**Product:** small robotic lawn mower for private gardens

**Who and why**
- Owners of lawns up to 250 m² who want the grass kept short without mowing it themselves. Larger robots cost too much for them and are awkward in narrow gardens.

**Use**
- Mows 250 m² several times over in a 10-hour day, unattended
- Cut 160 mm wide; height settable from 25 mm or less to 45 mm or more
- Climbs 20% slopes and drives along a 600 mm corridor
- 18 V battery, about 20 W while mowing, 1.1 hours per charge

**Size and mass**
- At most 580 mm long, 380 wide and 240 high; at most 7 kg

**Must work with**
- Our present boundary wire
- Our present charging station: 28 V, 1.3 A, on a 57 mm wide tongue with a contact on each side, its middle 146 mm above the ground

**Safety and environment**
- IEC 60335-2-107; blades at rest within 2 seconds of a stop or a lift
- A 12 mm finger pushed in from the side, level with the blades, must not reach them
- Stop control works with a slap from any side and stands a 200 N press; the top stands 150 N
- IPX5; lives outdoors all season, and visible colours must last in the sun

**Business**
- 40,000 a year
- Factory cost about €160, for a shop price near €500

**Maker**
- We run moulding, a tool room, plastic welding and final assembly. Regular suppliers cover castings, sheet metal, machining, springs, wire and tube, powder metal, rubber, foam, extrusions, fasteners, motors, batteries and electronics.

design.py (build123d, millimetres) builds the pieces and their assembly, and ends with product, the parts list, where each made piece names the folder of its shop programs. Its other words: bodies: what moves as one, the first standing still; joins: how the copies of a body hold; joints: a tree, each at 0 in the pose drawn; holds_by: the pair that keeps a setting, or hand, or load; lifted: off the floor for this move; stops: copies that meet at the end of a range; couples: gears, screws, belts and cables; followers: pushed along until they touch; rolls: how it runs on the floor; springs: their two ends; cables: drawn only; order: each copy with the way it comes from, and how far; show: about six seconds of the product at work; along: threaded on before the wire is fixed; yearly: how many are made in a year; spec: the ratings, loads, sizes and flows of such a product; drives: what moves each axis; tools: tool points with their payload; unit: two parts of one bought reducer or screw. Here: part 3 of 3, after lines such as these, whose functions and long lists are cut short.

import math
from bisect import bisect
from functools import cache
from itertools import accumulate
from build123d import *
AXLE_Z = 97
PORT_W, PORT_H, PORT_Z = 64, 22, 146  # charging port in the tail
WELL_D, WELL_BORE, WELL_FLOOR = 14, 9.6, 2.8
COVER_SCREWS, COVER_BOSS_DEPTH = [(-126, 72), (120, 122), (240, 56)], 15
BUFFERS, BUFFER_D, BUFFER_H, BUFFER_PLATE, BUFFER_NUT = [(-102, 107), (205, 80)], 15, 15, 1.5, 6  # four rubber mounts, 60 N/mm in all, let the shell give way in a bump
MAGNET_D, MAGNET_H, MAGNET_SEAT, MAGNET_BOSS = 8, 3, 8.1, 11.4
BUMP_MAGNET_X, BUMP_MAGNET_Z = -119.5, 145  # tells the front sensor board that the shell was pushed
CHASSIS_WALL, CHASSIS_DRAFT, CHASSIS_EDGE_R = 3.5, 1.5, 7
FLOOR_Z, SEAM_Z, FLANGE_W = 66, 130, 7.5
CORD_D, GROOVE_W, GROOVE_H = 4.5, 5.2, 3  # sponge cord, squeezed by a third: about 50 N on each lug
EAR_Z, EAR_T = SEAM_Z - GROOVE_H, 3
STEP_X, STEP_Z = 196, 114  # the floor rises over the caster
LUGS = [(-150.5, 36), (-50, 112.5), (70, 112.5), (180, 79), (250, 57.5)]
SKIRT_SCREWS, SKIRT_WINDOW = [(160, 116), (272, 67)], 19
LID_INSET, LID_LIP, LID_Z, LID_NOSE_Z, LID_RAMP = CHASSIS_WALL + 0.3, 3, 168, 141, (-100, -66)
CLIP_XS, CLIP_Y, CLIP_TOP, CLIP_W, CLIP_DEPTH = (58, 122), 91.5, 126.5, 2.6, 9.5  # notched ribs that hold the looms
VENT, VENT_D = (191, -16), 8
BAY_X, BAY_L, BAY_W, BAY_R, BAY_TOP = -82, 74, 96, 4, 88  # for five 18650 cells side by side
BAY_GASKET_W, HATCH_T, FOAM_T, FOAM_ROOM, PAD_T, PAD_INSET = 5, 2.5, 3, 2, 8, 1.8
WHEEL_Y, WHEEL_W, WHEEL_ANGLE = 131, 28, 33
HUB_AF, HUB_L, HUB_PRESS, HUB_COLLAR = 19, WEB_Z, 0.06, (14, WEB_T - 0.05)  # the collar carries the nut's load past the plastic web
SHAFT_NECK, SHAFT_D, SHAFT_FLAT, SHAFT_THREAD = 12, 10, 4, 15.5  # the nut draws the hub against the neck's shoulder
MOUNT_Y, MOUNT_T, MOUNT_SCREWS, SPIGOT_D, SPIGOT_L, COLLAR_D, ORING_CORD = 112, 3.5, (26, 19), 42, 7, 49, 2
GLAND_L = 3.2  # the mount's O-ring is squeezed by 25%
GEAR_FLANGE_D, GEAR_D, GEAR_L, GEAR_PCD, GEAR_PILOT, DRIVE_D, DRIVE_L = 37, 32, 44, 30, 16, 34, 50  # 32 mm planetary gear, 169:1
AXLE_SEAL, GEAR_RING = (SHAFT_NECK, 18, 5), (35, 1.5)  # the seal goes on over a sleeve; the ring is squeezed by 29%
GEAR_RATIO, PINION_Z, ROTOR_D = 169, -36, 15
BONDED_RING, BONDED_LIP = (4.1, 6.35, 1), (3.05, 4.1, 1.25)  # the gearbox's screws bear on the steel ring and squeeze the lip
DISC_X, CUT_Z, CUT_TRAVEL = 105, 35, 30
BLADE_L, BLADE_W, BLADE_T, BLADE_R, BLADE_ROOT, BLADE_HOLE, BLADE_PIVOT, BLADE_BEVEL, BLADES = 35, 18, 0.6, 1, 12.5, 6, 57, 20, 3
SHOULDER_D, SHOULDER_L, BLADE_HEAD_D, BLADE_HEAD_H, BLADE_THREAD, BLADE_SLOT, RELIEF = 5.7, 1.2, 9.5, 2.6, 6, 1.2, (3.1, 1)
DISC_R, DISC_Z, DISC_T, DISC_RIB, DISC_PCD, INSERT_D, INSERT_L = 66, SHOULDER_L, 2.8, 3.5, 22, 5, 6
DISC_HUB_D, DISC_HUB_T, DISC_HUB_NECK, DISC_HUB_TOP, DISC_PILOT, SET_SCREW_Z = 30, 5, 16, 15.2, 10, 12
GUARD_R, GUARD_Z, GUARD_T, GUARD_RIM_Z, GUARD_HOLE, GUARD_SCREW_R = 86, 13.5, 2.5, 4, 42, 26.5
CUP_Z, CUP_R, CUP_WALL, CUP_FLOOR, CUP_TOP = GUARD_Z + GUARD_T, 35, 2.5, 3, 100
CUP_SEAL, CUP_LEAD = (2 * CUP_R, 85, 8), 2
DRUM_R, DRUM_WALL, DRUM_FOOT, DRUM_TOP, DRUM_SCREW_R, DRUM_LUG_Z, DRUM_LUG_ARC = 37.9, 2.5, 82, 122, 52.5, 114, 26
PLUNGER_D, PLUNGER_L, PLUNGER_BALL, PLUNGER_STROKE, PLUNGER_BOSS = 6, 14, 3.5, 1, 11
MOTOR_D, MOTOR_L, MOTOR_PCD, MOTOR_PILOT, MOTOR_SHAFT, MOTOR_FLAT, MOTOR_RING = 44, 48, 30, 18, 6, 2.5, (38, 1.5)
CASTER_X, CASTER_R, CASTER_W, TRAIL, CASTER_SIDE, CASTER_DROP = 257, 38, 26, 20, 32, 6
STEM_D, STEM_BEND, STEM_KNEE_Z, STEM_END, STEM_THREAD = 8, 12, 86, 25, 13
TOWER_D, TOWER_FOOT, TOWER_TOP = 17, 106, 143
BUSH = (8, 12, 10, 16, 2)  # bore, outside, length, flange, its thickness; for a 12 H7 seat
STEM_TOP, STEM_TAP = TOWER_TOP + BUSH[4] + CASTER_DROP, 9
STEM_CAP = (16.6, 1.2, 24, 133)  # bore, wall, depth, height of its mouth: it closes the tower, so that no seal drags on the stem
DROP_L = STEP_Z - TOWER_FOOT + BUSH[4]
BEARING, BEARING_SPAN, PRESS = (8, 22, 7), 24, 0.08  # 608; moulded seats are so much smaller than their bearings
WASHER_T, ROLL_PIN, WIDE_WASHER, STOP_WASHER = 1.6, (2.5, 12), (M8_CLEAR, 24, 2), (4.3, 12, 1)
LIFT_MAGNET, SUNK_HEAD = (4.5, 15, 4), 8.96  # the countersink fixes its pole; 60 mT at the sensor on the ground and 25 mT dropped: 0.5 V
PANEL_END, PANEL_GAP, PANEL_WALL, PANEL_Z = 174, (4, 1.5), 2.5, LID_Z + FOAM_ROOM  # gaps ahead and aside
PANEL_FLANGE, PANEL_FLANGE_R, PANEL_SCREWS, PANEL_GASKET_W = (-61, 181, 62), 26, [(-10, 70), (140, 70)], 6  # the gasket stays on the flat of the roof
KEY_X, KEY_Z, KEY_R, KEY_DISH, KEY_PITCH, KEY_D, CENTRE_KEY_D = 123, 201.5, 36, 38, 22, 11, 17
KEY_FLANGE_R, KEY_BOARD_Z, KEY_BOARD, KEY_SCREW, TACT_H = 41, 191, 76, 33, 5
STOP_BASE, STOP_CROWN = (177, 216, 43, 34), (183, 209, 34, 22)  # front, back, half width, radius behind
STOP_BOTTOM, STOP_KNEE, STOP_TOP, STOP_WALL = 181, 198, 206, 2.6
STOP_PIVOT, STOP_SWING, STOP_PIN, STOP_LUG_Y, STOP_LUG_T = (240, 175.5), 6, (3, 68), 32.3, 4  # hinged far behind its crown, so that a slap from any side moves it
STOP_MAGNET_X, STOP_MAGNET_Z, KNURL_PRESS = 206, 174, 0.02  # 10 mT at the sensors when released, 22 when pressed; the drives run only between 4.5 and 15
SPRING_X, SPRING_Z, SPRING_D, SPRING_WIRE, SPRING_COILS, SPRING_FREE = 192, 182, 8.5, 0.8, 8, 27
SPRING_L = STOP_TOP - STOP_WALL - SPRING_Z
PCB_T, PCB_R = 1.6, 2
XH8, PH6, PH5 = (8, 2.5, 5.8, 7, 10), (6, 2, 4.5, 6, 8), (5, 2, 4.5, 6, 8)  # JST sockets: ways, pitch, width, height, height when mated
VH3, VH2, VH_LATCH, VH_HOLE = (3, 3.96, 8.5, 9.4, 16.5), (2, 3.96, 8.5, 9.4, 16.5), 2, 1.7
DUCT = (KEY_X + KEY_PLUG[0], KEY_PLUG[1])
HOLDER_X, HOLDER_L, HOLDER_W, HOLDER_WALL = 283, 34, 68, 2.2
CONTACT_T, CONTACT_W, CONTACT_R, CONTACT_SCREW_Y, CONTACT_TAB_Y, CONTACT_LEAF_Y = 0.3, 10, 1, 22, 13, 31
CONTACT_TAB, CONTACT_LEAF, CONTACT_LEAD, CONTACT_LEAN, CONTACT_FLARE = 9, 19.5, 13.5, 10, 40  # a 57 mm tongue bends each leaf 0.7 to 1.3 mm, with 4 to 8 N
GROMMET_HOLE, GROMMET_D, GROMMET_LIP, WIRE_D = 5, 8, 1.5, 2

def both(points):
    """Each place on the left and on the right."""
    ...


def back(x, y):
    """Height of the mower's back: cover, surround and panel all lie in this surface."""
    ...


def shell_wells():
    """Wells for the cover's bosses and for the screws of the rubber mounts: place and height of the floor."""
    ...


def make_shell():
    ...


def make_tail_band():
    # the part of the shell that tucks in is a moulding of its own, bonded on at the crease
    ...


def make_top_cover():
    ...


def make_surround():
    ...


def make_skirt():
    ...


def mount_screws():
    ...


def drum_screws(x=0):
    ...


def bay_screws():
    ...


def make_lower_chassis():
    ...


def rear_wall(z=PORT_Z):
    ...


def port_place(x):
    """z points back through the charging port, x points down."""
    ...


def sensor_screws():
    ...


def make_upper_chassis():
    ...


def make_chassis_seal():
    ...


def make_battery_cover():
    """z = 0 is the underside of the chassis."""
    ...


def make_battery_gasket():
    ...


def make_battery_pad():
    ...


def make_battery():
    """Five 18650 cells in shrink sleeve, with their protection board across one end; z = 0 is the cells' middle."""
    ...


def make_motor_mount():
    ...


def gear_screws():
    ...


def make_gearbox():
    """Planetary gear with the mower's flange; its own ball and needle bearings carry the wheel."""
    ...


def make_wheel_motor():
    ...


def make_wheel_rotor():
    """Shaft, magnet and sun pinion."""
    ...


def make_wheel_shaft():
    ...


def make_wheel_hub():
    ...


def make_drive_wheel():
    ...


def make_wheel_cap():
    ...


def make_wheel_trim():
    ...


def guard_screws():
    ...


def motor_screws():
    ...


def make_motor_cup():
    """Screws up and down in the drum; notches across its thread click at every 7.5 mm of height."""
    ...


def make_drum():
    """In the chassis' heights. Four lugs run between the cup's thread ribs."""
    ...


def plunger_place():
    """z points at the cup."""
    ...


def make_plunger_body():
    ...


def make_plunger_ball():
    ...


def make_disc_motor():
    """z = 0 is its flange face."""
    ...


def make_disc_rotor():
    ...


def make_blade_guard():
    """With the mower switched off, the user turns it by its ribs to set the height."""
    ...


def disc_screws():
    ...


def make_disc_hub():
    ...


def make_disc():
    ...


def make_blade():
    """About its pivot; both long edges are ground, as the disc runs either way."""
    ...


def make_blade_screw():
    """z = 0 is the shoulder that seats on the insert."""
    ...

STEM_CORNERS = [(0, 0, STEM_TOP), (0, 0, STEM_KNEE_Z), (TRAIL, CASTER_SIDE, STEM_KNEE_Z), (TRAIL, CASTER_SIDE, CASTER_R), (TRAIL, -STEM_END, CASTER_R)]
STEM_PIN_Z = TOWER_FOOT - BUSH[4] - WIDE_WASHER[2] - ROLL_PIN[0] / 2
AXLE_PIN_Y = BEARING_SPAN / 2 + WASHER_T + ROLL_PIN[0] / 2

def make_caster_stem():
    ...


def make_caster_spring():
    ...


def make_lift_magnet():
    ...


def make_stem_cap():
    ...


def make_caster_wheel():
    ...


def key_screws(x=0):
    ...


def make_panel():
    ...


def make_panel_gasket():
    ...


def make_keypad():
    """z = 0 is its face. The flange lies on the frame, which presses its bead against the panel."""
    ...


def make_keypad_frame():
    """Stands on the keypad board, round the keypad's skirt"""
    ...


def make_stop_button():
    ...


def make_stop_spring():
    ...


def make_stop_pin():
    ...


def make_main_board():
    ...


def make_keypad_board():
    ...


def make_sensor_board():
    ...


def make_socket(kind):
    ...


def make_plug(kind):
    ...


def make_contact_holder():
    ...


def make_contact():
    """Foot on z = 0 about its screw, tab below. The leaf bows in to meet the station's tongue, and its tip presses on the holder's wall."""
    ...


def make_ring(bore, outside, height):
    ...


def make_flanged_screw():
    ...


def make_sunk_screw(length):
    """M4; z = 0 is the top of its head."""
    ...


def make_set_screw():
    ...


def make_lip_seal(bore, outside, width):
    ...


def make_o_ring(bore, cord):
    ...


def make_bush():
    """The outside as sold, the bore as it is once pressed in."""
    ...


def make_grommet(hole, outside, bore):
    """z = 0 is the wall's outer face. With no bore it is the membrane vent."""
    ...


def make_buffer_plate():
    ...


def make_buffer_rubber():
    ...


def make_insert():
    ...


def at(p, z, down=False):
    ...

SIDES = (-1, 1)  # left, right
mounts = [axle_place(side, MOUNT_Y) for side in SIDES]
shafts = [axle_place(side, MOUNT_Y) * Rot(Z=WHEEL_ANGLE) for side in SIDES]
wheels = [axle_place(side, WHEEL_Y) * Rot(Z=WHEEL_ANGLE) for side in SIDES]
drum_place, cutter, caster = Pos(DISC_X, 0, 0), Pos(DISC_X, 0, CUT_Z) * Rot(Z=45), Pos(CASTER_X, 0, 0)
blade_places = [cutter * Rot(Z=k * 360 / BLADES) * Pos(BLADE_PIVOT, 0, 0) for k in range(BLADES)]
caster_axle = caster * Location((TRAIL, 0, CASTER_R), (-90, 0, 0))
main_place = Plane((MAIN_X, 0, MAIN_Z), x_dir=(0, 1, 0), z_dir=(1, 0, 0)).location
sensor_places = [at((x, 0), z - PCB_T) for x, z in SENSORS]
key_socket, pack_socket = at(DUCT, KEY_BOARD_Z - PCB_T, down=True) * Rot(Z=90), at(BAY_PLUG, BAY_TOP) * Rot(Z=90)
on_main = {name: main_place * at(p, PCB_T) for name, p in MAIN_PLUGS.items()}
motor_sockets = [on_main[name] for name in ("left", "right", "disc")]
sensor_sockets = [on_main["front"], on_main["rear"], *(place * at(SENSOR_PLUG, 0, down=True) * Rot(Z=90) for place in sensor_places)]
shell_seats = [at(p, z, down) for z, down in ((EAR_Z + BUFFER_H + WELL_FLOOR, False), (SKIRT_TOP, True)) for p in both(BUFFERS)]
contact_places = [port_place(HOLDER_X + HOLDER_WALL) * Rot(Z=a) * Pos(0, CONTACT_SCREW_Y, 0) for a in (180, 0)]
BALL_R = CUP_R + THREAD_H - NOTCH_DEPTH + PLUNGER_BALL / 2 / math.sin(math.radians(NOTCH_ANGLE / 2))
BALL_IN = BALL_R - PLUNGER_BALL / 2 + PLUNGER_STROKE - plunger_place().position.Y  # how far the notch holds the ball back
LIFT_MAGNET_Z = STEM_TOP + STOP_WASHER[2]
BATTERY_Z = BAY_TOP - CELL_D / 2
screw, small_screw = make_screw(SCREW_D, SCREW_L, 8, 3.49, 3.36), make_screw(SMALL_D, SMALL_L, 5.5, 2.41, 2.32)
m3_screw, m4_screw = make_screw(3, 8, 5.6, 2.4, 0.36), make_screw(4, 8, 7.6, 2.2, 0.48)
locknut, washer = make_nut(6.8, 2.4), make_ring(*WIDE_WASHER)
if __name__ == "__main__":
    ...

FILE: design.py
    mount, gearbox, wheel_motor, wheel_rotor, wheel_shaft = make_motor_mount(), make_gearbox(), make_wheel_motor(), make_wheel_rotor(), make_wheel_shaft()
    axle_seal, o_ring, gear_ring = make_lip_seal(*AXLE_SEAL), make_o_ring(SPIGOT_D, ORING_CORD), make_o_ring(*GEAR_RING)
    bonded_ring, bonded_lip, flanged_screw = make_ring(*BONDED_RING), make_ring(*BONDED_LIP), make_flanged_screw()
    wheel_hub, wheel, cap, trim = make_wheel_hub(), make_drive_wheel(), make_wheel_cap(), make_wheel_trim()
    blade, blade_screw, insert = make_blade(), make_blade_screw(), make_insert()
    bush, roll_pin, shim = make_bush(), make_ring(1.5, *ROLL_PIN), make_ring(STEM_D + 0.1, 12, WASHER_T)
    inner_ring, outer_ring = make_ring(BEARING[0], 12.5, BEARING[2]), make_ring(13.1, BEARING[1], BEARING[2])
    buffer_plate, buffer_rubber, magnet = make_buffer_plate(), make_buffer_rubber(), make_ring(0, MAGNET_D, MAGNET_H)
    sensor_board, contact, grommet = make_sensor_board(), make_contact(), make_grommet(GROMMET_HOLE, GROMMET_D, WIRE_D)

    wide_socket, wide_plug, keypad_socket, keypad_plug = make_socket(XH8), make_plug(XH8), make_socket(PH5), make_plug(PH5)
    battery_socket, battery_plug, sensor_socket, sensor_plug = make_socket(VH3), make_plug(VH3), make_socket(PH6), make_plug(PH6)
    bearing_places = [caster_axle * Pos(0, 0, z) for z in (-BEARING_SPAN / 2, BEARING_SPAN / 2 - BEARING[2])]

    assembly = Compound(children=[
        Location() * make_lower_chassis(),  # Lower chassis-1
        Location() * make_upper_chassis(),  # Upper chassis-1
        Pos(0, 0, SEAM_Z - GROOVE_H / 2) * make_chassis_seal(),  # Chassis seal-1
        *[at(p, SEAM_Z + CHASSIS_WALL) * screw for p in both(LUGS)],  # Chassis screw
        at(VENT, LID_Z) * make_grommet(VENT_D, VENT_D + 4, 0),  # Vent filter-1
        Location() * make_skirt(),  # Skirt-1
        *[at(p, EAR_Z) * screw for p in both(SKIRT_SCREWS)],  # Skirt screw

        Location() * make_shell(),  # Shell-1
        Location() * make_tail_band(),  # Tail band-1
        Location() * make_top_cover(),  # Top cover-1
        Location() * make_surround(),  # Surround-1
        *[at(p, z - WELL_FLOOR, down=True) * screw for p, z in shell_wells()[: 2 * len(COVER_SCREWS)]],  # Cover screw
        at((BUMP_MAGNET_X, 0), BUMP_MAGNET_Z) * magnet,  # Bump magnet-1
        *[at(p, EAR_Z + BUFFER_H * top, down=top) * buffer_plate for p in both(BUFFERS) for top in (False, True)],  # Shell mount plate
        *[at(p, EAR_Z) * buffer_rubber for p in both(BUFFERS)],  # Shell mount rubber
        *[place * flanged_screw for place in shell_seats],  # Shell screw

        *[place * mount for place in mounts],  # Motor mount
        *[place * gearbox for place in mounts],  # Gearbox
        *[place * wheel_motor for place in mounts],  # Wheel motor
        *[place * wheel_rotor for place in mounts],  # Wheel rotor
        *[place * wheel_shaft for place in shafts],  # Wheel shaft
        *[place * Pos(0, 0, -0.675 * GEAR_RING[1]) * gear_ring for place in mounts],  # Gearbox O-ring
        *[place * Pos(0, 0, 0.6 * ORING_CORD - GLAND_L) * o_ring for place in mounts],  # Mount O-ring
        *[place * at((0, 0), MOUNT_T + AXLE_SEAL[2], down=True) * axle_seal for place in mounts],  # Axle seal
        *[place * at(p, MOUNT_T) * bonded_ring for place in mounts for p in gear_screws()],  # Bonded seal ring
        *[place * at(p, MOUNT_T + (BONDED_RING[2] - BONDED_LIP[2]) / 2) * bonded_lip for place in mounts for p in gear_screws()],  # Bonded seal lip
        *[place * at(p, MOUNT_T + BONDED_RING[2]) * m3_screw for place in mounts for p in gear_screws()],  # Gearbox screw
        *[place * at(p, MOUNT_T) * screw for place in mounts for p in mount_screws()],  # Mount screw
        *[place * wheel_hub for place in wheels],  # Wheel hub
        *[place * wheel for place in wheels],  # Drive wheel
        *[place * Pos(0, 0, HUB_L + HUB_COLLAR[1]) * washer for place in wheels],  # Wheel washer
        *[place * Pos(0, 0, HUB_L + HUB_COLLAR[1] + WIDE_WASHER[2]) * locknut for place in wheels],  # Wheel nut
        *[place * cap for place in wheels],  # Wheel cap
        *[place * trim for place in wheels],  # Wheel trim

        at((DISC_X, 0), FLOOR_Z + 0.5) * make_lip_seal(*CUP_SEAL),  # Cup seal-1
        drum_place * make_drum(),  # Drum-1
        *[at(p, DRUM_FOOT + EAR_T) * screw for p in drum_screws(DISC_X)],  # Drum screw
        drum_place * plunger_place() * make_plunger_body(),  # Detent body-1
        Pos(DISC_X, BALL_R, DRUM_LUG_Z) * make_plunger_ball(),  # Detent ball-1
        cutter * make_motor_cup(),  # Motor cup-1
        cutter * Pos(0, 0, CUP_Z + CUP_FLOOR) * make_disc_motor(),  # Disc motor-1
        cutter * Pos(0, 0, CUP_Z + CUP_FLOOR) * make_disc_rotor(),  # Disc rotor-1
        cutter * Pos(0, 0, CUP_Z + CUP_FLOOR - 0.4 * MOTOR_RING[1]) * make_o_ring(*MOTOR_RING),  # Motor O-ring-1
        *[cutter * at(p, CUP_Z, down=True) * m3_screw for p in motor_screws()],  # Motor screw
        cutter * make_blade_guard(),  # Blade guard-1
        *[cutter * at(p, GUARD_Z, down=True) * small_screw for p in guard_screws()],  # Guard screw
        cutter * make_disc_hub(),  # Disc hub-1
        cutter * Location((MOTOR_FLAT + 5, 0, SET_SCREW_Z), (0, 90, 0)) * make_set_screw(),  # Hub screw-1
        cutter * make_disc(),  # Disc-1
        *[cutter * at(p, DISC_Z, down=True) * m4_screw for p in disc_screws()],  # Disc screw
        *[place * at((0, 0), DISC_Z, down=True) * insert for place in blade_places],  # Blade insert
        *[place * Pos(0, 0, DISC_Z) * blade_screw for place in blade_places],  # Blade screw
        *[place * blade for place in blade_places],  # Blade

        *[caster * at((0, 0), z, down) * bush for z, down in ((TOWER_FOOT, True), (TOWER_TOP, False))],  # Caster bush
        caster * Pos(0, 0, STEM_CAP[3]) * make_stem_cap(),  # Stem cap-1
        caster * Pos(0, 0, STEP_Z - DROP_L) * make_caster_spring(),  # Caster spring-1
        caster * make_caster_stem(),  # Caster stem-1
        *[caster * Location((x - ROLL_PIN[1] / 2, y, z), (0, 90, 0)) * roll_pin for x, y, z in ((0, 0, STEM_PIN_Z), (TRAIL, AXLE_PIN_Y, CASTER_R))],  # Caster pin
        caster * Pos(0, 0, TOWER_FOOT - BUSH[4] - WIDE_WASHER[2]) * washer,  # Caster washer-1
        caster * Pos(0, 0, STEM_TOP) * make_ring(*STOP_WASHER),  # Stem washer-1
        caster * Pos(0, 0, LIFT_MAGNET_Z) * make_lift_magnet(),  # Lift magnet-1
        caster * Pos(0, 0, LIFT_MAGNET_Z + LIFT_MAGNET[2]) * make_sunk_screw(12),  # Stem screw-1
        caster_axle * make_caster_wheel(),  # Caster wheel-1
        *[place * inner_ring for place in bearing_places],  # Bearing inner ring
        *[place * outer_ring for place in bearing_places],  # Bearing outer ring
        caster_axle * Pos(0, 0, BEARING[2] - BEARING_SPAN / 2) * make_ring(STEM_D + 0.2, 12, BEARING_SPAN - 2 * BEARING[2]),  # Bearing spacer-1
        *[caster_axle * Pos(0, 0, z) * shim for z in (BEARING_SPAN / 2, -BEARING_SPAN / 2 - WASHER_T)],  # Axle shim
        caster_axle * at((0, 0), -BEARING_SPAN / 2 - WASHER_T, down=True) * locknut,  # Axle nut-1

        Pos(BAY_X, 0, BATTERY_Z) * make_battery(),  # Battery-1
        Pos(BAY_X, 0, FLOOR_Z - FOAM_ROOM) * make_battery_pad(),  # Battery pad-1
        Pos(BAY_X, 0, FLOOR_Z - FOAM_ROOM) * make_battery_gasket(),  # Battery gasket-1
        Pos(BAY_X, 0, FLOOR_Z) * make_battery_cover(),  # Battery cover-1
        *[at(p, FLOOR_Z - FOAM_ROOM - HATCH_T, down=True) * screw for p in bay_screws()],  # Battery screw

        main_place * make_main_board(),  # Main board-1
        *[place * sensor_board for place in sensor_places],  # Sensor board
        *[at(p, z - PCB_T, down=True) * small_screw for p, z in sensor_screws()],  # Sensor screw
        *[place * wide_socket for place in motor_sockets],  # Signal socket
        *[place * wide_plug for place in motor_sockets],  # Signal plug
        *[place * sensor_socket for place in sensor_sockets],  # Sensor socket
        *[place * sensor_plug for place in sensor_sockets],  # Sensor plug
        *[place * keypad_socket for place in (on_main["keypad"], key_socket)],  # Keypad socket
        *[place * keypad_plug for place in (on_main["keypad"], key_socket)],  # Keypad plug
        *[place * battery_socket for place in (on_main["battery"], pack_socket)],  # Battery socket
        *[place * battery_plug for place in (on_main["battery"], pack_socket)],  # Battery plug
        on_main["charge"] * make_socket(VH2),  # Charge socket-1
        on_main["charge"] * make_plug(VH2),  # Charge plug-1
        port_place(HOLDER_X) * make_contact_holder(),  # Contact holder-1
        *[place * contact for place in contact_places],  # Charging contact
        *[place * Pos(0, 0, CONTACT_T) * screw for place in contact_places],  # Contact screw
        *[port_place(rear_wall()) * Pos(*p) * grommet for p in both([(0, CONTACT_TAB_Y)])],  # Grommet

        Pos(0, 0, LID_Z) * make_panel_gasket(),  # Panel gasket-1
        Location() * make_panel(),  # Panel-1
        *[at(p, PANEL_Z + PANEL_WALL) * screw for p in both(PANEL_SCREWS)],  # Panel screw
        Pos(KEY_X, 0, KEY_Z) * make_keypad(),  # Keypad-1
        Pos(KEY_X, 0, KEY_BOARD_Z) * make_keypad_frame(),  # Keypad frame-1
        Pos(KEY_X, 0, KEY_BOARD_Z - PCB_T) * make_keypad_board(),  # Keypad board-1
        *[at(p, KEY_BOARD_Z - PCB_T, down=True) * small_screw for p in key_screws(KEY_X)],  # Keypad screw
        Location() * make_stop_button(),  # Stop button-1
        at((STOP_MAGNET_X, 0), STOP_MAGNET_Z) * magnet,  # Stop magnet-1
        Location((STOP_PIVOT[0], STOP_PIN[1] / 2, STOP_PIVOT[1]), (90, 0, 0)) * make_stop_pin(),  # Stop pin-1
        at((SPRING_X, 0), SPRING_Z) * make_stop_spring(),  # Stop spring-1
    ])


# ================================================================ product
def copies(name, last, first=1):
    return [f"{name}-{k}" for k in range(first, last + 1)]


def made(name, material, finish, **more):
    return {name: {"folder": name.lower().replace(" ", "_"), "material": material, "finish": finish, **more}}


def bought(names, what, **more):
    return {name: {"bought": what, **more} for name in names.split(", ")}


def thread(male, d, start, end):
    return {"male": male, "d": d, "pitch": {3: 0.5, 4: 0.7, 6: 1, 8: 1.25}[d], "from": list(start), "to": list(end)}


def put(what, way=None, travel=30, **more):
    return {"put": [what] if isinstance(what, str) else what, **({"from": list(way), "travel": travel} if way else {}), **more}


def loom(wires, pitch, *points):
    """Wires side by side through points: place, heading, the way across them in pitches, and the body if not the frame."""
    spot = lambda k, place, heading, aside, body="frame": [body, list(Vector(place) + Vector(aside) * pitch * (k - (len(wires) - 1) / 2)), list(heading)]
    return [{"d": d, "finish": f"{colour} rubber", "through": [spot(k, *p) for p in points]} for k, (colour, d) in enumerate(wires)]


def plug_end(place, kind, aside, leaving=False):
    return (place * Pos(0, 0, kind[4])).position, place.z_axis.direction * (1 if leaving else -1), aside


def clips(side):
    return [((x, side * CLIP_Y, CLIP_TOP - CLIP_DEPTH / 2), AHEAD, ABOVE) for x in CLIP_XS[::-1]]


def service_loop(side):
    """Slack behind the drum, with which the upper chassis can be held 120 mm up while its leads are plugged and clipped."""
    return [((182, side * 12, 104), BELOW, RIGHT), ((172, side * 26, 82), (-0.5, side, 0), (side, 0.5, 0)), ((160, side * 46, 100), (-0.2, side * 0.4, 1), (side, 0.3, 0)),
            ((148, side * 70, 121), (-0.6, side, 0.1), (side * 0.5, 0.3, 0.8))]


GREY, ORANGE, BLACK, CHASSIS_BLACK = "#74737a plastic", "#ff6a14 plastic", "#151515 plastic", "#2a2a2c plastic"
ABOVE, BELOW, AHEAD, BEHIND, LEFT, RIGHT = (0, 0, 1), (0, 0, -1), (-1, 0, 0), (1, 0, 0), (0, -1, 0), (0, 1, 0)
GEARMOTOR = "brushless planetary gear motor 32 mm, 18 V, 12 W, 169:1, 35 rpm, 4.5 N m, with Hall sensors"
DISC_MOTOR = "brushless motor 44 mm, 18 V, 25 W, 2500 rpm, with Hall sensors and two sealed ball bearings"
PLUNGER, SHELL_MOUNT = "ball plunger M6 x 14, slot, stainless steel, 11 to 15 N, with locking patch", "rubber-metal bobbin, 15 across and 15 high, 15 N/mm in shear, both ends tapped M4 x 6"
BONDED_SEAL = "bonded sealing washer M3, stainless steel with NBR lip"
MOTOR_WIRES, SENSOR_WIRES = [("yellow", 1.6), ("green", 1.6), ("blue", 1.6), ("black", 2.4)], [("red", 1.4), ("black", 1.4), ("grey", 2.4)]
WHITE_PLUG = dict(material="PA6", finish="white plastic")
SHAFT_END = WHEEL_Y - MOUNT_Y + HUB_L + SHAFT_THREAD


def drive_steps(k, out, inward):
    four = lambda name: copies(name, 4 * k, 4 * k - 3)
    return [{"group": f"drive {k}", "steps": [put(f"Motor mount-{k}"), put(f"Gearbox O-ring-{k}", inward, 10), put([f"{name}-{k}" for name in ("Gearbox", "Wheel motor", "Wheel rotor", "Wheel shaft")], inward, 60),
                                            put(four("Bonded seal ring") + four("Bonded seal lip"), out, 12), put(four("Gearbox screw"), out, 12), put(f"Axle seal-{k}", out, 46), put(f"Mount O-ring-{k}", inward, 100)]},
            put(f"@drive {k}", out, 100), put(four("Mount screw"), out, 16)]


def wheel_steps(k, out, inward):
    return [{"group": f"wheel {k}", "steps": [put(f"Drive wheel-{k}"), put(f"Wheel hub-{k}", inward, 20)]}, put(f"@wheel {k}", out, 45), put(f"Wheel washer-{k}", out), put(f"Wheel nut-{k}", out),
            {"group": f"cap {k}", "steps": [put(f"Wheel cap-{k}"), put(f"Wheel trim-{k}", out, 15)]}, put(f"@cap {k}", out, 25)]


def plug_step(name, first, last, way):
    return put(copies(f"{name} socket", last, first) + copies(f"{name} plug", last, first), way, 15)


product = {
    "name": "Robotic lawn mower, 18 V, 160 mm cut",
    "yearly": 40000,
    "pieces": {
        **made("Shell", "ASA", GREY), **made("Tail band", "ASA", GREY), **made("Top cover", "ASA", ORANGE), **made("Surround", "ASA", GREY), **made("Skirt", "PP", "#3c3b40 plastic"),
        **made("Keypad", "silicone", "#1b1b20 rubber"),  # translucent, printed black except over the lamps
        **made("Panel", "PC", "#0b0c14 plastic"), **made("Stop button", "ASA", "#ff5a2a plastic"), **made("Stop spring", "stainless steel 304", "stainless steel"),
        **made("Keypad frame", "PBT-GF30", BLACK), **made("Caster spring", "stainless steel 304", "stainless steel"),
        **made("Lower chassis", "PP-GF30", CHASSIS_BLACK), **made("Upper chassis", "PP-GF30", CHASSIS_BLACK),
        **made("Battery cover", "PP-GF30", CHASSIS_BLACK), **made("Battery gasket", "foam", "black rubber"), **made("Battery pad", "foam", "black rubber"), **made("Panel gasket", "foam", "black rubber"),
        **made("Motor mount", "PA6-GF30", BLACK), **made("Wheel hub", "sintered stainless steel", "stainless steel"), **made("Drive wheel", "PP-GF30", BLACK), **made("Wheel cap", "ASA", BLACK),
        **made("Wheel trim", "ASA", "#c3c8cc plastic"),
        **made("Drum", "PP-GF30", BLACK, threads=[thread(False, PLUNGER_D, (0, DRUM_R, DRUM_LUG_Z), (0, DRUM_R + PLUNGER_L - 1.3, DRUM_LUG_Z))]), **made("Motor cup", "acetal (POM)", "#55565a plastic"),
        **made("Blade guard", "PP", CHASSIS_BLACK), **made("Disc", "PA6-GF30", BLACK), **made("Blade", "stainless steel 420", "stainless steel"),
        **made("Disc hub", "aluminium 6061-T6", "aluminium",
               threads=[thread(False, 4, (MOTOR_SHAFT / 2, 0, SET_SCREW_Z), (DISC_HUB_NECK / 2, 0, SET_SCREW_Z)), *(thread(False, 4, (*p, DISC_Z + DISC_T), (*p, DISC_Z + DISC_T + DISC_HUB_T)) for p in disc_screws())]),
        **made("Blade screw", "bolt steel 23MnB4", "zinc steel", threads=[thread(True, 4, (0, 0, RELIEF[1]), (0, 0, BLADE_THREAD))]),  # gets a locking patch after plating
        **made("Caster stem", "stainless steel 304", "stainless steel",
               threads=[thread(False, 4, (0, 0, STEM_TOP - STEM_TAP), STEM_CORNERS[0]), thread(True, 8, (TRAIL, STEM_THREAD - STEM_END, CASTER_R), STEM_CORNERS[-1])]),
        **made("Caster wheel", "PP", BLACK), **made("Contact holder", "PBT-GF30", BLACK), **made("Charging contact", "phosphor bronze", "nickel", flexible=True),
        **made("Main board", "FR4", "green"), **made("Keypad board", "FR4", "green"), **made("Sensor board", "FR4", "green"),

        **bought("Gearbox", GEARMOTOR, material="steel", finish="dark grey steel", grams=180, threads=[thread(False, 3, (*p, 0), (*p, -7)) for p in gear_screws()]),
        **bought("Wheel motor", GEARMOTOR, material="zinc steel", finish="zinc steel", grams=165), **bought("Wheel rotor", GEARMOTOR, material="stainless steel 420", finish="steel", grams=42),
        **bought("Wheel shaft", GEARMOTOR, material="stainless steel 420", finish="steel", grams=62, threads=[thread(True, 8, (0, 0, SHAFT_END - SHAFT_THREAD + 2), (0, 0, SHAFT_END))]),
        **bought("Disc motor", DISC_MOTOR, material="zinc steel", finish="zinc steel", grams=270, threads=[thread(False, 3, (*p, 0), (*p, 6.5)) for p in motor_screws()]),
        **bought("Disc rotor", DISC_MOTOR, material="stainless steel 420", finish="steel", grams=80),
        **bought("Battery", "lithium-ion battery pack 18 V 2.1 Ah, five 18650 cells, with protection board and thermistor", material="PVC", finish="#1f6fd0 plastic", grams=280),
        **bought("Detent body", PLUNGER, material="stainless steel 303", finish="stainless steel", grams=2.4, threads=[thread(True, PLUNGER_D, (0, 0, -PLUNGER_L), (0, 0, 0))]),
        **bought("Detent ball", PLUNGER, material="stainless steel 420", finish="stainless steel", grams=0.2),
        **bought("Shell mount plate", SHELL_MOUNT, material="zinc steel", finish="zinc steel", grams=2.5, threads=[thread(False, 4, (0, 0, 0), (0, 0, BUFFER_NUT))]),
        **bought("Shell mount rubber", SHELL_MOUNT, material="rubber", finish="black rubber", grams=2.3),
        **bought("Axle seal", "rotary shaft seal 12 x 18 x 5, NBR, with dust lip, greased", material="rubber NBR", finish="black rubber", grams=2),
        **bought("Cup seal", "rotary shaft seal 70 x 85 x 8, NBR, with dust lip, greased", material="rubber NBR", finish="black rubber", grams=28),
        **bought("Stem cap", "push-on end cap for 17 mm tube, 24 deep, EPDM", material="rubber EPDM", finish="black rubber", grams=2),
        **bought("Chassis seal", "closed-cell EPDM sponge cord 4.5 mm, butt-glued to a ring", material="foam", finish="black rubber", grams=8),
        **bought("Mount O-ring", "ORING 42x2"), **bought("Gearbox O-ring", "ORING 35x1.5"), **bought("Motor O-ring", "ORING 38x1.5"),
        **bought("Grommet", "sealing cable grommet for a 5 mm hole and 2 mm wire", material="rubber EPDM", finish="black rubber", grams=0.2),
        **bought("Vent filter", "push-in vent plug for an 8 mm hole, with PTFE membrane", material="TPE", finish="white plastic", grams=0.5),
        **bought("Caster bush", "flanged plain bush 8 x 12 x 10, flange 16, plastic", material="filled pa6 with solid lubricant", finish="dark grey plastic", grams=1.1),
        **{f"Bearing {ring} ring": {"bought": "sealed ball bearing 608-2RS, 8 x 22 x 7", "material": "stainless steel 420", "finish": "stainless steel", "grams": grams} for ring, grams in (("inner", 3.2), ("outer", 8.8))},
        **bought("Bearing spacer", "spacer sleeve 8.2 x 12 x 10, aluminium", material="aluminium", finish="aluminium", grams=1.6),
        **bought("Axle shim", "support ring 8 x 12 x 1.6, stainless steel", material="stainless steel 304", finish="stainless steel", grams=0.8),
        **bought("Caster pin", "spring pin ISO 8752 2.5 x 12, stainless steel", material="stainless spring steel 301", finish="stainless steel", grams=0.3),
        **bought("Lift magnet", "countersunk ring magnet 15 x 4.5 x 4, neodymium N42, sealed in epoxy, south at the countersink", material="neodymium", finish="black plastic", grams=4.4),
        **bought("Bump magnet, Stop magnet", "MAGNET 8x3"), **bought("Blade insert", "INSERT M4x6"),
        **bought("Stop pin", "hinge pin 3 x 68, knurled for 3 mm at one end, stainless steel", material="stainless steel 303", finish="stainless steel", grams=3.8),
        **bought("Bonded seal ring", BONDED_SEAL, material="stainless steel 304", finish="stainless steel", grams=0.15), **bought("Bonded seal lip", BONDED_SEAL, material="rubber NBR", finish="black rubber", grams=0.01),
        **bought("Signal socket, Signal plug", "JST XH connector, 8 ways, 3 A, keyed", grams=0.9, **WHITE_PLUG), **bought("Keypad socket, Keypad plug", "JST PH connector, 5 ways, 2 A, keyed", grams=0.3, **WHITE_PLUG),
        **bought("Sensor socket, Sensor plug", "JST PH connector, 6 ways, 2 A, keyed", grams=0.4, **WHITE_PLUG),
        **bought("Battery socket, Battery plug", "JST VH connector, 3 ways, 10 A, keyed", grams=1.2, **WHITE_PLUG), **bought("Charge socket, Charge plug", "JST VH connector, 2 ways, 10 A, keyed", grams=0.9, **WHITE_PLUG),
        **bought("Chassis screw, Skirt screw, Cover screw, Mount screw, Drum screw, Battery screw, Contact screw, Panel screw", "TAPPING 4.2x13", finish="stainless steel"),
        **bought("Guard screw, Sensor screw, Keypad screw", "TAPPING 2.9x9.5", finish="stainless steel"), **bought("Gearbox screw, Motor screw", "ISO7045 M3x8 with locking patch", finish="stainless steel"),
        **bought("Shell screw", "flanged button head screw M4 x 8, with locking patch", material="stainless steel 304", finish="stainless steel", grams=1.4, threads=[thread(True, 4, (0, 0, -8), (0, 0, 0))]),
        **bought("Disc screw", "ISO7380 M4x8 with locking patch", finish="stainless steel"), **bought("Stem screw", "ISO10642 M4x12 with locking patch", finish="stainless steel"),
        **bought("Wheel washer, Caster washer", "large washer DIN 9021, 8.4 x 24 x 2", material="stainless steel 304", finish="stainless steel", grams=6.3),
        **bought("Stem washer", "large washer DIN 9021, 4.3 x 12 x 1", material="stainless steel 304", finish="stainless steel", grams=0.8),
        **bought("Wheel nut, Axle nut", "ISO7040 M8", finish="stainless steel"), **bought("Hub screw", "ISO4026 M4x5 with locking patch", finish="stainless steel"),
    },
    "bodies": {
        "frame": ["Lower chassis-1"],
        **{f"{side} wheel": [f"{name}-{k}" for name in ("Wheel shaft", "Wheel hub", "Drive wheel", "Wheel washer", "Wheel nut", "Wheel cap", "Wheel trim")] for k, side in ((1, "left"), (2, "right"))},
        "left rotor": ["Wheel rotor-1"], "right rotor": ["Wheel rotor-2"],
        "cutter": ["Motor cup-1", "Disc motor-1", "Motor O-ring-1", "Blade guard-1", *copies("Motor screw", 3), *copies("Guard screw", 3)],
        "detent": ["Detent ball-1"],
        "disc": ["Disc rotor-1", "Disc hub-1", "Hub screw-1", "Disc-1", *copies("Disc screw", 3), *copies("Blade insert", BLADES), *copies("Blade screw", BLADES)],
        **{f"blade {k}": [f"Blade-{k}"] for k in range(1, BLADES + 1)},
        "caster": ["Caster stem-1", "Caster washer-1", "Lift magnet-1", "Bearing spacer-1", "Axle nut-1", "Stem washer-1", "Stem screw-1", *copies("Caster pin", 2), *copies("Bearing inner ring", 2), *copies("Axle shim", 2)],
        "caster wheel": ["Caster wheel-1", *copies("Bearing outer ring", 2)],
        "stop button": ["Stop button-1", "Stop magnet-1"],
    },
    "joins": [
        ["Tail band-1", "Shell-1", "glue"],  # methacrylate adhesive; lifting by the tail presses the band onto its shoulder
        ["Surround-1", "Top cover-1", "weld"],  # ultrasonic, with the horn on the back of the flange
        ["Bump magnet-1", "Top cover-1", "glue"], ["Stop magnet-1", "Stop button-1", "glue"],  # north pole down
        ["Cup seal-1", "Lower chassis-1", "press"], ["Stem cap-1", "Lower chassis-1", "press"], ["Vent filter-1", "Upper chassis-1", "snap"],
        ["Stop pin-1", "Upper chassis-1", "press"],  # its knurl, 0.15 proud, ends in the left lug and is drawn plain
        ["Battery socket-2", "Battery-1", "glue"],  # the pack is sold with this socket soldered to its protection board
        *[[f"Blade insert-{k}", "Disc-1", "press"] for k in range(1, BLADES + 1)],  # knurled and set hot
        *[join for k in (1, 2) for join in (
            [f"Wheel trim-{k}", f"Wheel cap-{k}", "weld"], [f"Wheel hub-{k}", f"Drive wheel-{k}", "press"], [f"Wheel cap-{k}", f"Drive wheel-{k}", "snap"], [f"Axle seal-{k}", f"Motor mount-{k}", "press"], [f"Caster bush-{k}", "Lower chassis-1", "press"],
            [f"Caster pin-{k}", "Caster stem-1", "press"], [f"Bearing outer ring-{k}", "Caster wheel-1", "press"], [f"Grommet-{k}", "Upper chassis-1", "snap"],
            [f"Sensor socket-{2 + k}", f"Sensor board-{k}", "solder"])],
        *[[socket, "Main board-1", "solder"] for socket in (*copies("Signal socket", 3), *copies("Sensor socket", 2), "Keypad socket-1", "Battery socket-1", "Charge socket-1")], ["Keypad socket-2", "Keypad board-1", "solder"],
    ],
    "joints": [
        *[{"name": f"{side} {what}", "type": "hinge", "on": "frame", "moves": f"{side} {what}", "at": [0, s * y, AXLE_Z], "axis": [0, -1, 0]}
          for s, side in zip(SIDES, ("left", "right")) for what, y in (("wheel", WHEEL_Y), ("rotor", MOUNT_Y - GEAR_L))],
        {"name": "height", "type": "screw", "on": "frame", "moves": "cutter", "at": [DISC_X, 0, DRUM_LUG_Z], "axis": [0, 0, 1], "pitch": CUT_TRAVEL, "range": [-180, 180], "holds_by": ["Detent ball-1", "Motor cup-1"]},
        {"name": "detent", "type": "slide", "on": "frame", "moves": "detent", "at": [DISC_X, BALL_R, DRUM_LUG_Z], "axis": [0, 1, 0], "range": [-BALL_IN, PLUNGER_STROKE - BALL_IN]},
        {"name": "disc", "type": "hinge", "on": "cutter", "moves": "disc", "at": [DISC_X, 0, CUT_Z + CUP_Z], "axis": [0, 0, 1]},
        *[{"name": f"blade {k}", "type": "hinge", "on": "disc", "moves": f"blade {k}", "at": list(place.position), "axis": [0, 0, 1], "holds_by": "load"} for k, place in enumerate(blade_places, 1)],
        {"name": "caster", "type": "turn-slide", "on": "frame", "moves": "caster", "at": [CASTER_X, 0, TOWER_FOOT], "axis": [0, 0, 1], "range": [-CASTER_DROP, 0], "holds_by": "load", "lifted": True},
        {"name": "caster wheel", "type": "hinge", "on": "caster", "moves": "caster wheel", "at": [CASTER_X + TRAIL, 0, CASTER_R], "axis": [0, -1, 0]},
        {"name": "stop", "type": "hinge", "on": "frame", "moves": "stop button", "at": [STOP_PIVOT[0], 0, STOP_PIVOT[1]], "axis": [0, -1, 0], "range": [0, STOP_SWING]},
    ],
    "stops": [
        {"joint": "height", "at": 180, "between": ["Blade guard-1", "Lower chassis-1"]}, {"joint": "height", "at": -180, "between": ["Motor cup-1", "Lower chassis-1"]},
        {"joint": "caster.slide", "at": 0, "between": ["Caster washer-1", "Caster bush-1"]}, {"joint": "caster.slide", "at": -CASTER_DROP, "between": ["Stem washer-1", "Caster bush-2"]},
        *[{"joint": "stop", "at": angle, "between": ["Stop button-1", "Upper chassis-1"]} for angle in (0, STOP_SWING)],
    ],
    "couples": [{"follows": f"{side} rotor", "drive": f"{side} wheel", "ratio": GEAR_RATIO, "between": [f"Wheel rotor-{k}", f"Wheel shaft-{k}"], "unit": True} for k, side in ((1, "left"), (2, "right"))],
    "followers": [{"joint": "detent", "between": ["Detent ball-1", "Motor cup-1"], "toward": -1}],
    "springs": [{"copy": "Stop spring-1", "from": ["frame", [SPRING_X, 0, SPRING_Z]], "to": ["stop button", [SPRING_X, 0, SPRING_Z + SPRING_L]]},
                {"copy": "Caster spring-1", "from": ["caster", [CASTER_X, 0, STEP_Z - DROP_L]], "to": ["frame", [CASTER_X, 0, STEP_Z]]}],
    "rolls": {"along": list(AHEAD), "wheels": [["left wheel", "Drive wheel-1"], ["right wheel", "Drive wheel-2"], ["caster wheel", "Caster wheel-1"]]},
    "drives": [
        *[{"joint": f"{side} wheel", "by": [f"Wheel motor-{k}", f"Wheel rotor-{k}"], "rated": 2, "peak": 4.5, "speed": 210} for k, side in ((1, "left"), (2, "right"))],
        {"joint": "disc", "by": ["Disc motor-1", "Disc rotor-1"], "rated": 0.09, "peak": 0.15, "speed": 15000},
    ],
    "tools": [{"on": "Disc-1", "at": [DISC_X, 0, CUT_Z], "payload_kg": 0}],

    # Rails: PACK 18 V, 5.6 A peak, from the battery by J1 and the 6.3 A fuse F1; VBAT from PACK by the main switch Q1, which the centre key closes and the processor holds (off: 0.1 mA, and no driver is live);
    #        CHARGE 28 V, 1.3 A, from the station by the contacts and J2 to the charger U9, which gives PACK 1.33 A up to 21.0 V by itself, also with the mower off or the pack cut out;
    #        3.3 V, 0.5 A, from VBAT by the converter U1, for processor, tilt sensor, Hall sensors and the three small boards.
    # Left, right and disc motor: drivers U3, U4, U5, each limited by its shunt and comparator (1.55, 1.55 and 2.5 A), three phase wires and a five-core Hall lead each to J3, J4, J5.
    # Front sensor board (loop coil, bump magnet): J6. Rear sensor board (loop coil, lift magnet, stop magnet): J7. Keys and lamps: J8. No plug of these fits a motor's socket.
    # Stop button: two linear Hall sensors, each with a window comparator in U7. A press, a lost or reversed magnet or a broken lead clears the latch U10, which cuts all three drives
    # and switches the brake resistors across the disc motor (0.15 N m at full speed, at rest in 1.5 s). The processor does the same on lift, tilt or a lost loop signal, and sets the latch again only after the start key.
    # The charging wires are soldered to the contacts' tabs and sleeved; cables are drawn bare at their ends
    "cables": [
        *[wire for s, side in zip(SIDES, ("left", "right")) for wire in loom(MOTOR_WIRES, 2.1, ((0, s * 22, AXLE_Z + DRIVE_D / 2 - 1.5), ABOVE, RIGHT), plug_end(on_main[side], XH8, RIGHT))],
        *loom(MOTOR_WIRES, 2.1, ((DISC_X, 0, CUT_Z + CUP_Z + CUP_FLOOR + MOTOR_L), ABOVE, RIGHT, "cutter"), ((DISC_X + 8, 0, 128), ABOVE, RIGHT, "cutter"), ((84, 0, 157), AHEAD, RIGHT),
              ((62, 0, 156), (-1, 0, -0.2), RIGHT), ((26, -2, 142), AHEAD, RIGHT), plug_end(on_main["disc"], XH8, RIGHT)),
        *loom([("red", 2.2), ("white", 1.4), ("black", 2.2)], 2.4, plug_end(pack_socket, VH3, RIGHT, True), ((-53, -22, 116), (-0.2, 0.4, 1), (1, 1, 0)), ((-56, -16, 138), ABOVE, BEHIND),
              ((-56, -34, 155), LEFT, BEHIND), ((-54, -66, 150), (0.3, -1, -0.2), (0.7, 0, 0.7)), ((-34, -84, 143), BEHIND, ABOVE),  # 60 mm of slack, to unplug the pack outside its bay
              ((-12, -85, 144), BEHIND, ABOVE), ((1, -73, 144), RIGHT, (0.5, 0, 1)), plug_end(on_main["battery"], VH3, RIGHT)),
        *loom(SENSOR_WIRES, 2.1, plug_end(sensor_sockets[2], PH6, RIGHT, True), ((-100, -16, 102), (0.3, -1, 0), ABOVE), ((-74, -70, 108), (1, -0.8, 0.3), ABOVE), ((-36, -84, 125), (1, 0, 0.2), ABOVE),
              ((-19, -84, 126), BEHIND, ABOVE), ((-5, -70, 126), RIGHT, ABOVE), plug_end(on_main["front"], PH6, RIGHT)),
        *loom(SENSOR_WIRES, 2.1, plug_end(sensor_sockets[3], PH6, RIGHT, True), ((204, 8, 130), AHEAD, RIGHT), *service_loop(1), *clips(1),
              ((22, 72, 140), (-1, -0.7, 0.4), ABOVE), plug_end(on_main["rear"], PH6, LEFT)),
        *loom([("red", 1.3), ("black", 1.3), ("white", 1.3), ("blue", 1.3), ("yellow", 1.3)], 2, plug_end(key_socket, PH5, RIGHT, True), ((*DUCT, LID_Z), BELOW, RIGHT), ((DUCT[0] - 12, 20, 156), AHEAD, RIGHT),
              ((70, 42, 153), (-0.3, 1, -0.2), (0.7, 0.7, 0)), ((52, 66, 148), AHEAD, RIGHT), ((32, 44, 146), (-0.3, -1, 0), (-0.7, 0.7, 0)),  # slack to lift the upper chassis
              ((8, 22, 145), AHEAD, RIGHT), plug_end(on_main["keypad"], PH5, RIGHT)),
        *loom([("black", WIRE_D), ("red", WIRE_D)], WIRE_D, *[((x, 0, PORT_Z), AHEAD, (0, 2 * CONTACT_TAB_Y / WIRE_D, 0)) for x in (HOLDER_X + HOLDER_WALL - CONTACT_TAB, CASTER_X - 4)],
              ((226, -8, 134), (-1, -0.2, -0.2), (0, 4, 0)), ((204, -10, 130), AHEAD, RIGHT), *service_loop(-1), *clips(-1), ((22, -64, 140), (-1, 0.8, 0.4), ABOVE), plug_end(on_main["charge"], VH2, (0, 2, 0))),
    ],
    "order": [
        put("Lower chassis-1"), put("Caster bush-1", BELOW, 15), put("Caster bush-2", ABOVE, 15),
        put("Skirt-1", BELOW, 130), put(copies("Skirt screw", 4), ABOVE, 60),
        {"group": "cutting unit", "steps": [
            put("Motor cup-1"), put("Motor O-ring-1", ABOVE, 90), put(["Disc motor-1", "Disc rotor-1"], ABOVE, 105), put(copies("Motor screw", 3), BELOW, 25), put("Disc hub-1", BELOW, 20), put("Hub screw-1", (1, 1, 0), 15),
            put("Drum-1", ABOVE, 2 * CUT_TRAVEL, lead=CUT_TRAVEL, at=[DISC_X, 0, DRUM_LUG_Z]), put(["Detent body-1", "Detent ball-1"], RIGHT, 20)]},
        put("@cutting unit", ABOVE, 110), put(copies("Drum screw", 4), ABOVE, 70), put("Cup seal-1", BELOW, 45),
        *drive_steps(1, LEFT, RIGHT), *drive_steps(2, RIGHT, LEFT),
        {"group": "caster wheel", "steps": [put("Caster wheel-1"), put(["Bearing inner ring-1", "Bearing outer ring-1"], LEFT, 15), put("Bearing spacer-1", RIGHT, 25), put(["Bearing inner ring-2", "Bearing outer ring-2"], RIGHT, 15)]},
        {"group": "caster", "steps": [put("Caster stem-1"), put(copies("Caster pin", 2), BEHIND, 15), put("Caster washer-1", ABOVE, 65), put("Caster spring-1", ABOVE, 65), put("Axle shim-1", LEFT, 45), put("@caster wheel", LEFT, 45),
                                      put("Axle shim-2", LEFT, 20), put("Axle nut-1", LEFT, 20)]},
        put("@caster", BELOW, 100), put("Stem washer-1", ABOVE, 20), put("Lift magnet-1", ABOVE, 20), put("Stem screw-1", ABOVE, 20), put("Stem cap-1", ABOVE, 30),
        {"group": "main board", "steps": [put("Main board-1"), *(plug_step(*step, BEHIND) for step in (("Signal", 1, 3), ("Sensor", 1, 2), ("Keypad", 1, 1), ("Battery", 1, 1), ("Charge", 1, 1)))]},
        put("@main board", ABOVE, 70), put("Chassis seal-1", ABOVE, 40),
        *[{"group": f"sensor {k}", "steps": [put(f"Sensor board-{k}"), plug_step("Sensor", 2 + k, 2 + k, BELOW)]} for k in (1, 2)],
        {"group": "lid", "steps": [
            put("Upper chassis-1"), put("@sensor 1", BELOW), put("@sensor 2", BELOW, 40), put(copies("Sensor screw", 4), BELOW, 45), put("Vent filter-1", ABOVE, 10), put(copies("Grommet", 2), BEHIND),
            put("Contact holder-1", BEHIND, 10), put(copies("Charging contact", 2), BEHIND, 40), put(copies("Contact screw", 2), BEHIND, 45)]},
        put("@lid", ABOVE, 50), put(copies("Chassis screw", 10), ABOVE, 60),
        {"group": "keypad board", "steps": [put("Keypad board-1"), plug_step("Keypad", 2, 2, BELOW)]},
        {"group": "stop button", "steps": [put("Stop button-1"), put("Stop magnet-1", BELOW, 10)]},
        {"group": "controls", "steps": [put("Panel-1"), put("Keypad-1", BELOW, 40), put("Keypad frame-1", BELOW), put("@keypad board", BELOW), put(copies("Keypad screw", 4), BELOW, 35)]},
        put("Panel gasket-1", ABOVE, 20), put("@controls", ABOVE, 40), put(copies("Panel screw", 4), ABOVE, 50),
        put("Stop spring-1", ABOVE, 10), put("@stop button", ABOVE, 40), put("Stop pin-1", LEFT, 75),
        {"group": "battery", "steps": [put("Battery-1"), plug_step("Battery", 2, 2, ABOVE)]},
        put("@battery", BELOW, 45), put(["Battery pad-1", "Battery gasket-1"], BELOW, 15), put("Battery cover-1", BELOW, 15), put(copies("Battery screw", 4), BELOW, 20),
        {"group": "top cover", "steps": [put("Top cover-1"), put("Surround-1", BELOW, 60), put("Bump magnet-1", BELOW, 10)]},
        {"group": "body", "steps": [
            put("Shell-1"), put("Tail band-1", BELOW, 100), put(copies("Shell mount plate", 8) + copies("Shell mount rubber", 4), BELOW, 110), put(copies("Shell screw", 4), ABOVE, 70),
            put("@top cover", ABOVE, 70), put(copies("Cover screw", 6), BELOW, 150)]},
        put("@body", ABOVE, 185), put(copies("Shell screw", 8, 5), BELOW, 110),
        *wheel_steps(1, LEFT, RIGHT), *wheel_steps(2, RIGHT, LEFT),
        put("Blade guard-1", BELOW), put(copies("Guard screw", 3), BELOW),
        {"group": "disc", "steps": [put("Disc-1"), put(copies("Blade insert", BLADES), BELOW, 10)]},
        put("@disc", BELOW, 20), put(copies("Disc screw", 3), BELOW, 20), put(copies("Blade", BLADES), BELOW, 15), put(copies("Blade screw", BLADES), BELOW, 15),
    ],
    "show": [
        {"move": {"height": -90}, "seconds": 0.8},
        {"move": {"roll": 500, "disc": 2880}, "seconds": 2.2, "steady": True},
        {"move": {"roll": 380, "disc": 3960, "caster.turn": 180}, "seconds": 1, "steady": True},
        {"move": {"roll": 700, "disc": 5760, "caster.turn": 360, "height": 90}, "seconds": 1.6, "steady": True},
        {"move": {"stop": STOP_SWING}, "seconds": 0.3}, {"move": {"stop": 0}, "seconds": 0.3},
    ],
    "spec": {"size": [520, 340, 220], "grams": 6100, "volts": 18, "watts": 20, "run_hours": 1.1, "ip": 45,  # the rating is IPX5, which has no figure for solids
             "loads": [{"joint": "left wheel", "newton_metres": 4.5}, {"joint": "right wheel", "newton_metres": 4.5}, {"joint": "disc", "newton_metres": 0.15},
                       {"on": "Stop button-1", "newtons": 200, "way": list(BELOW), "at": [sum(STOP_CROWN[:2]) / 2, 0, STOP_TOP]},
                       {"on": "Top cover-1", "newtons": 150, "way": list(BELOW), "at": [40, 90, back(40, 90)]}]},
}
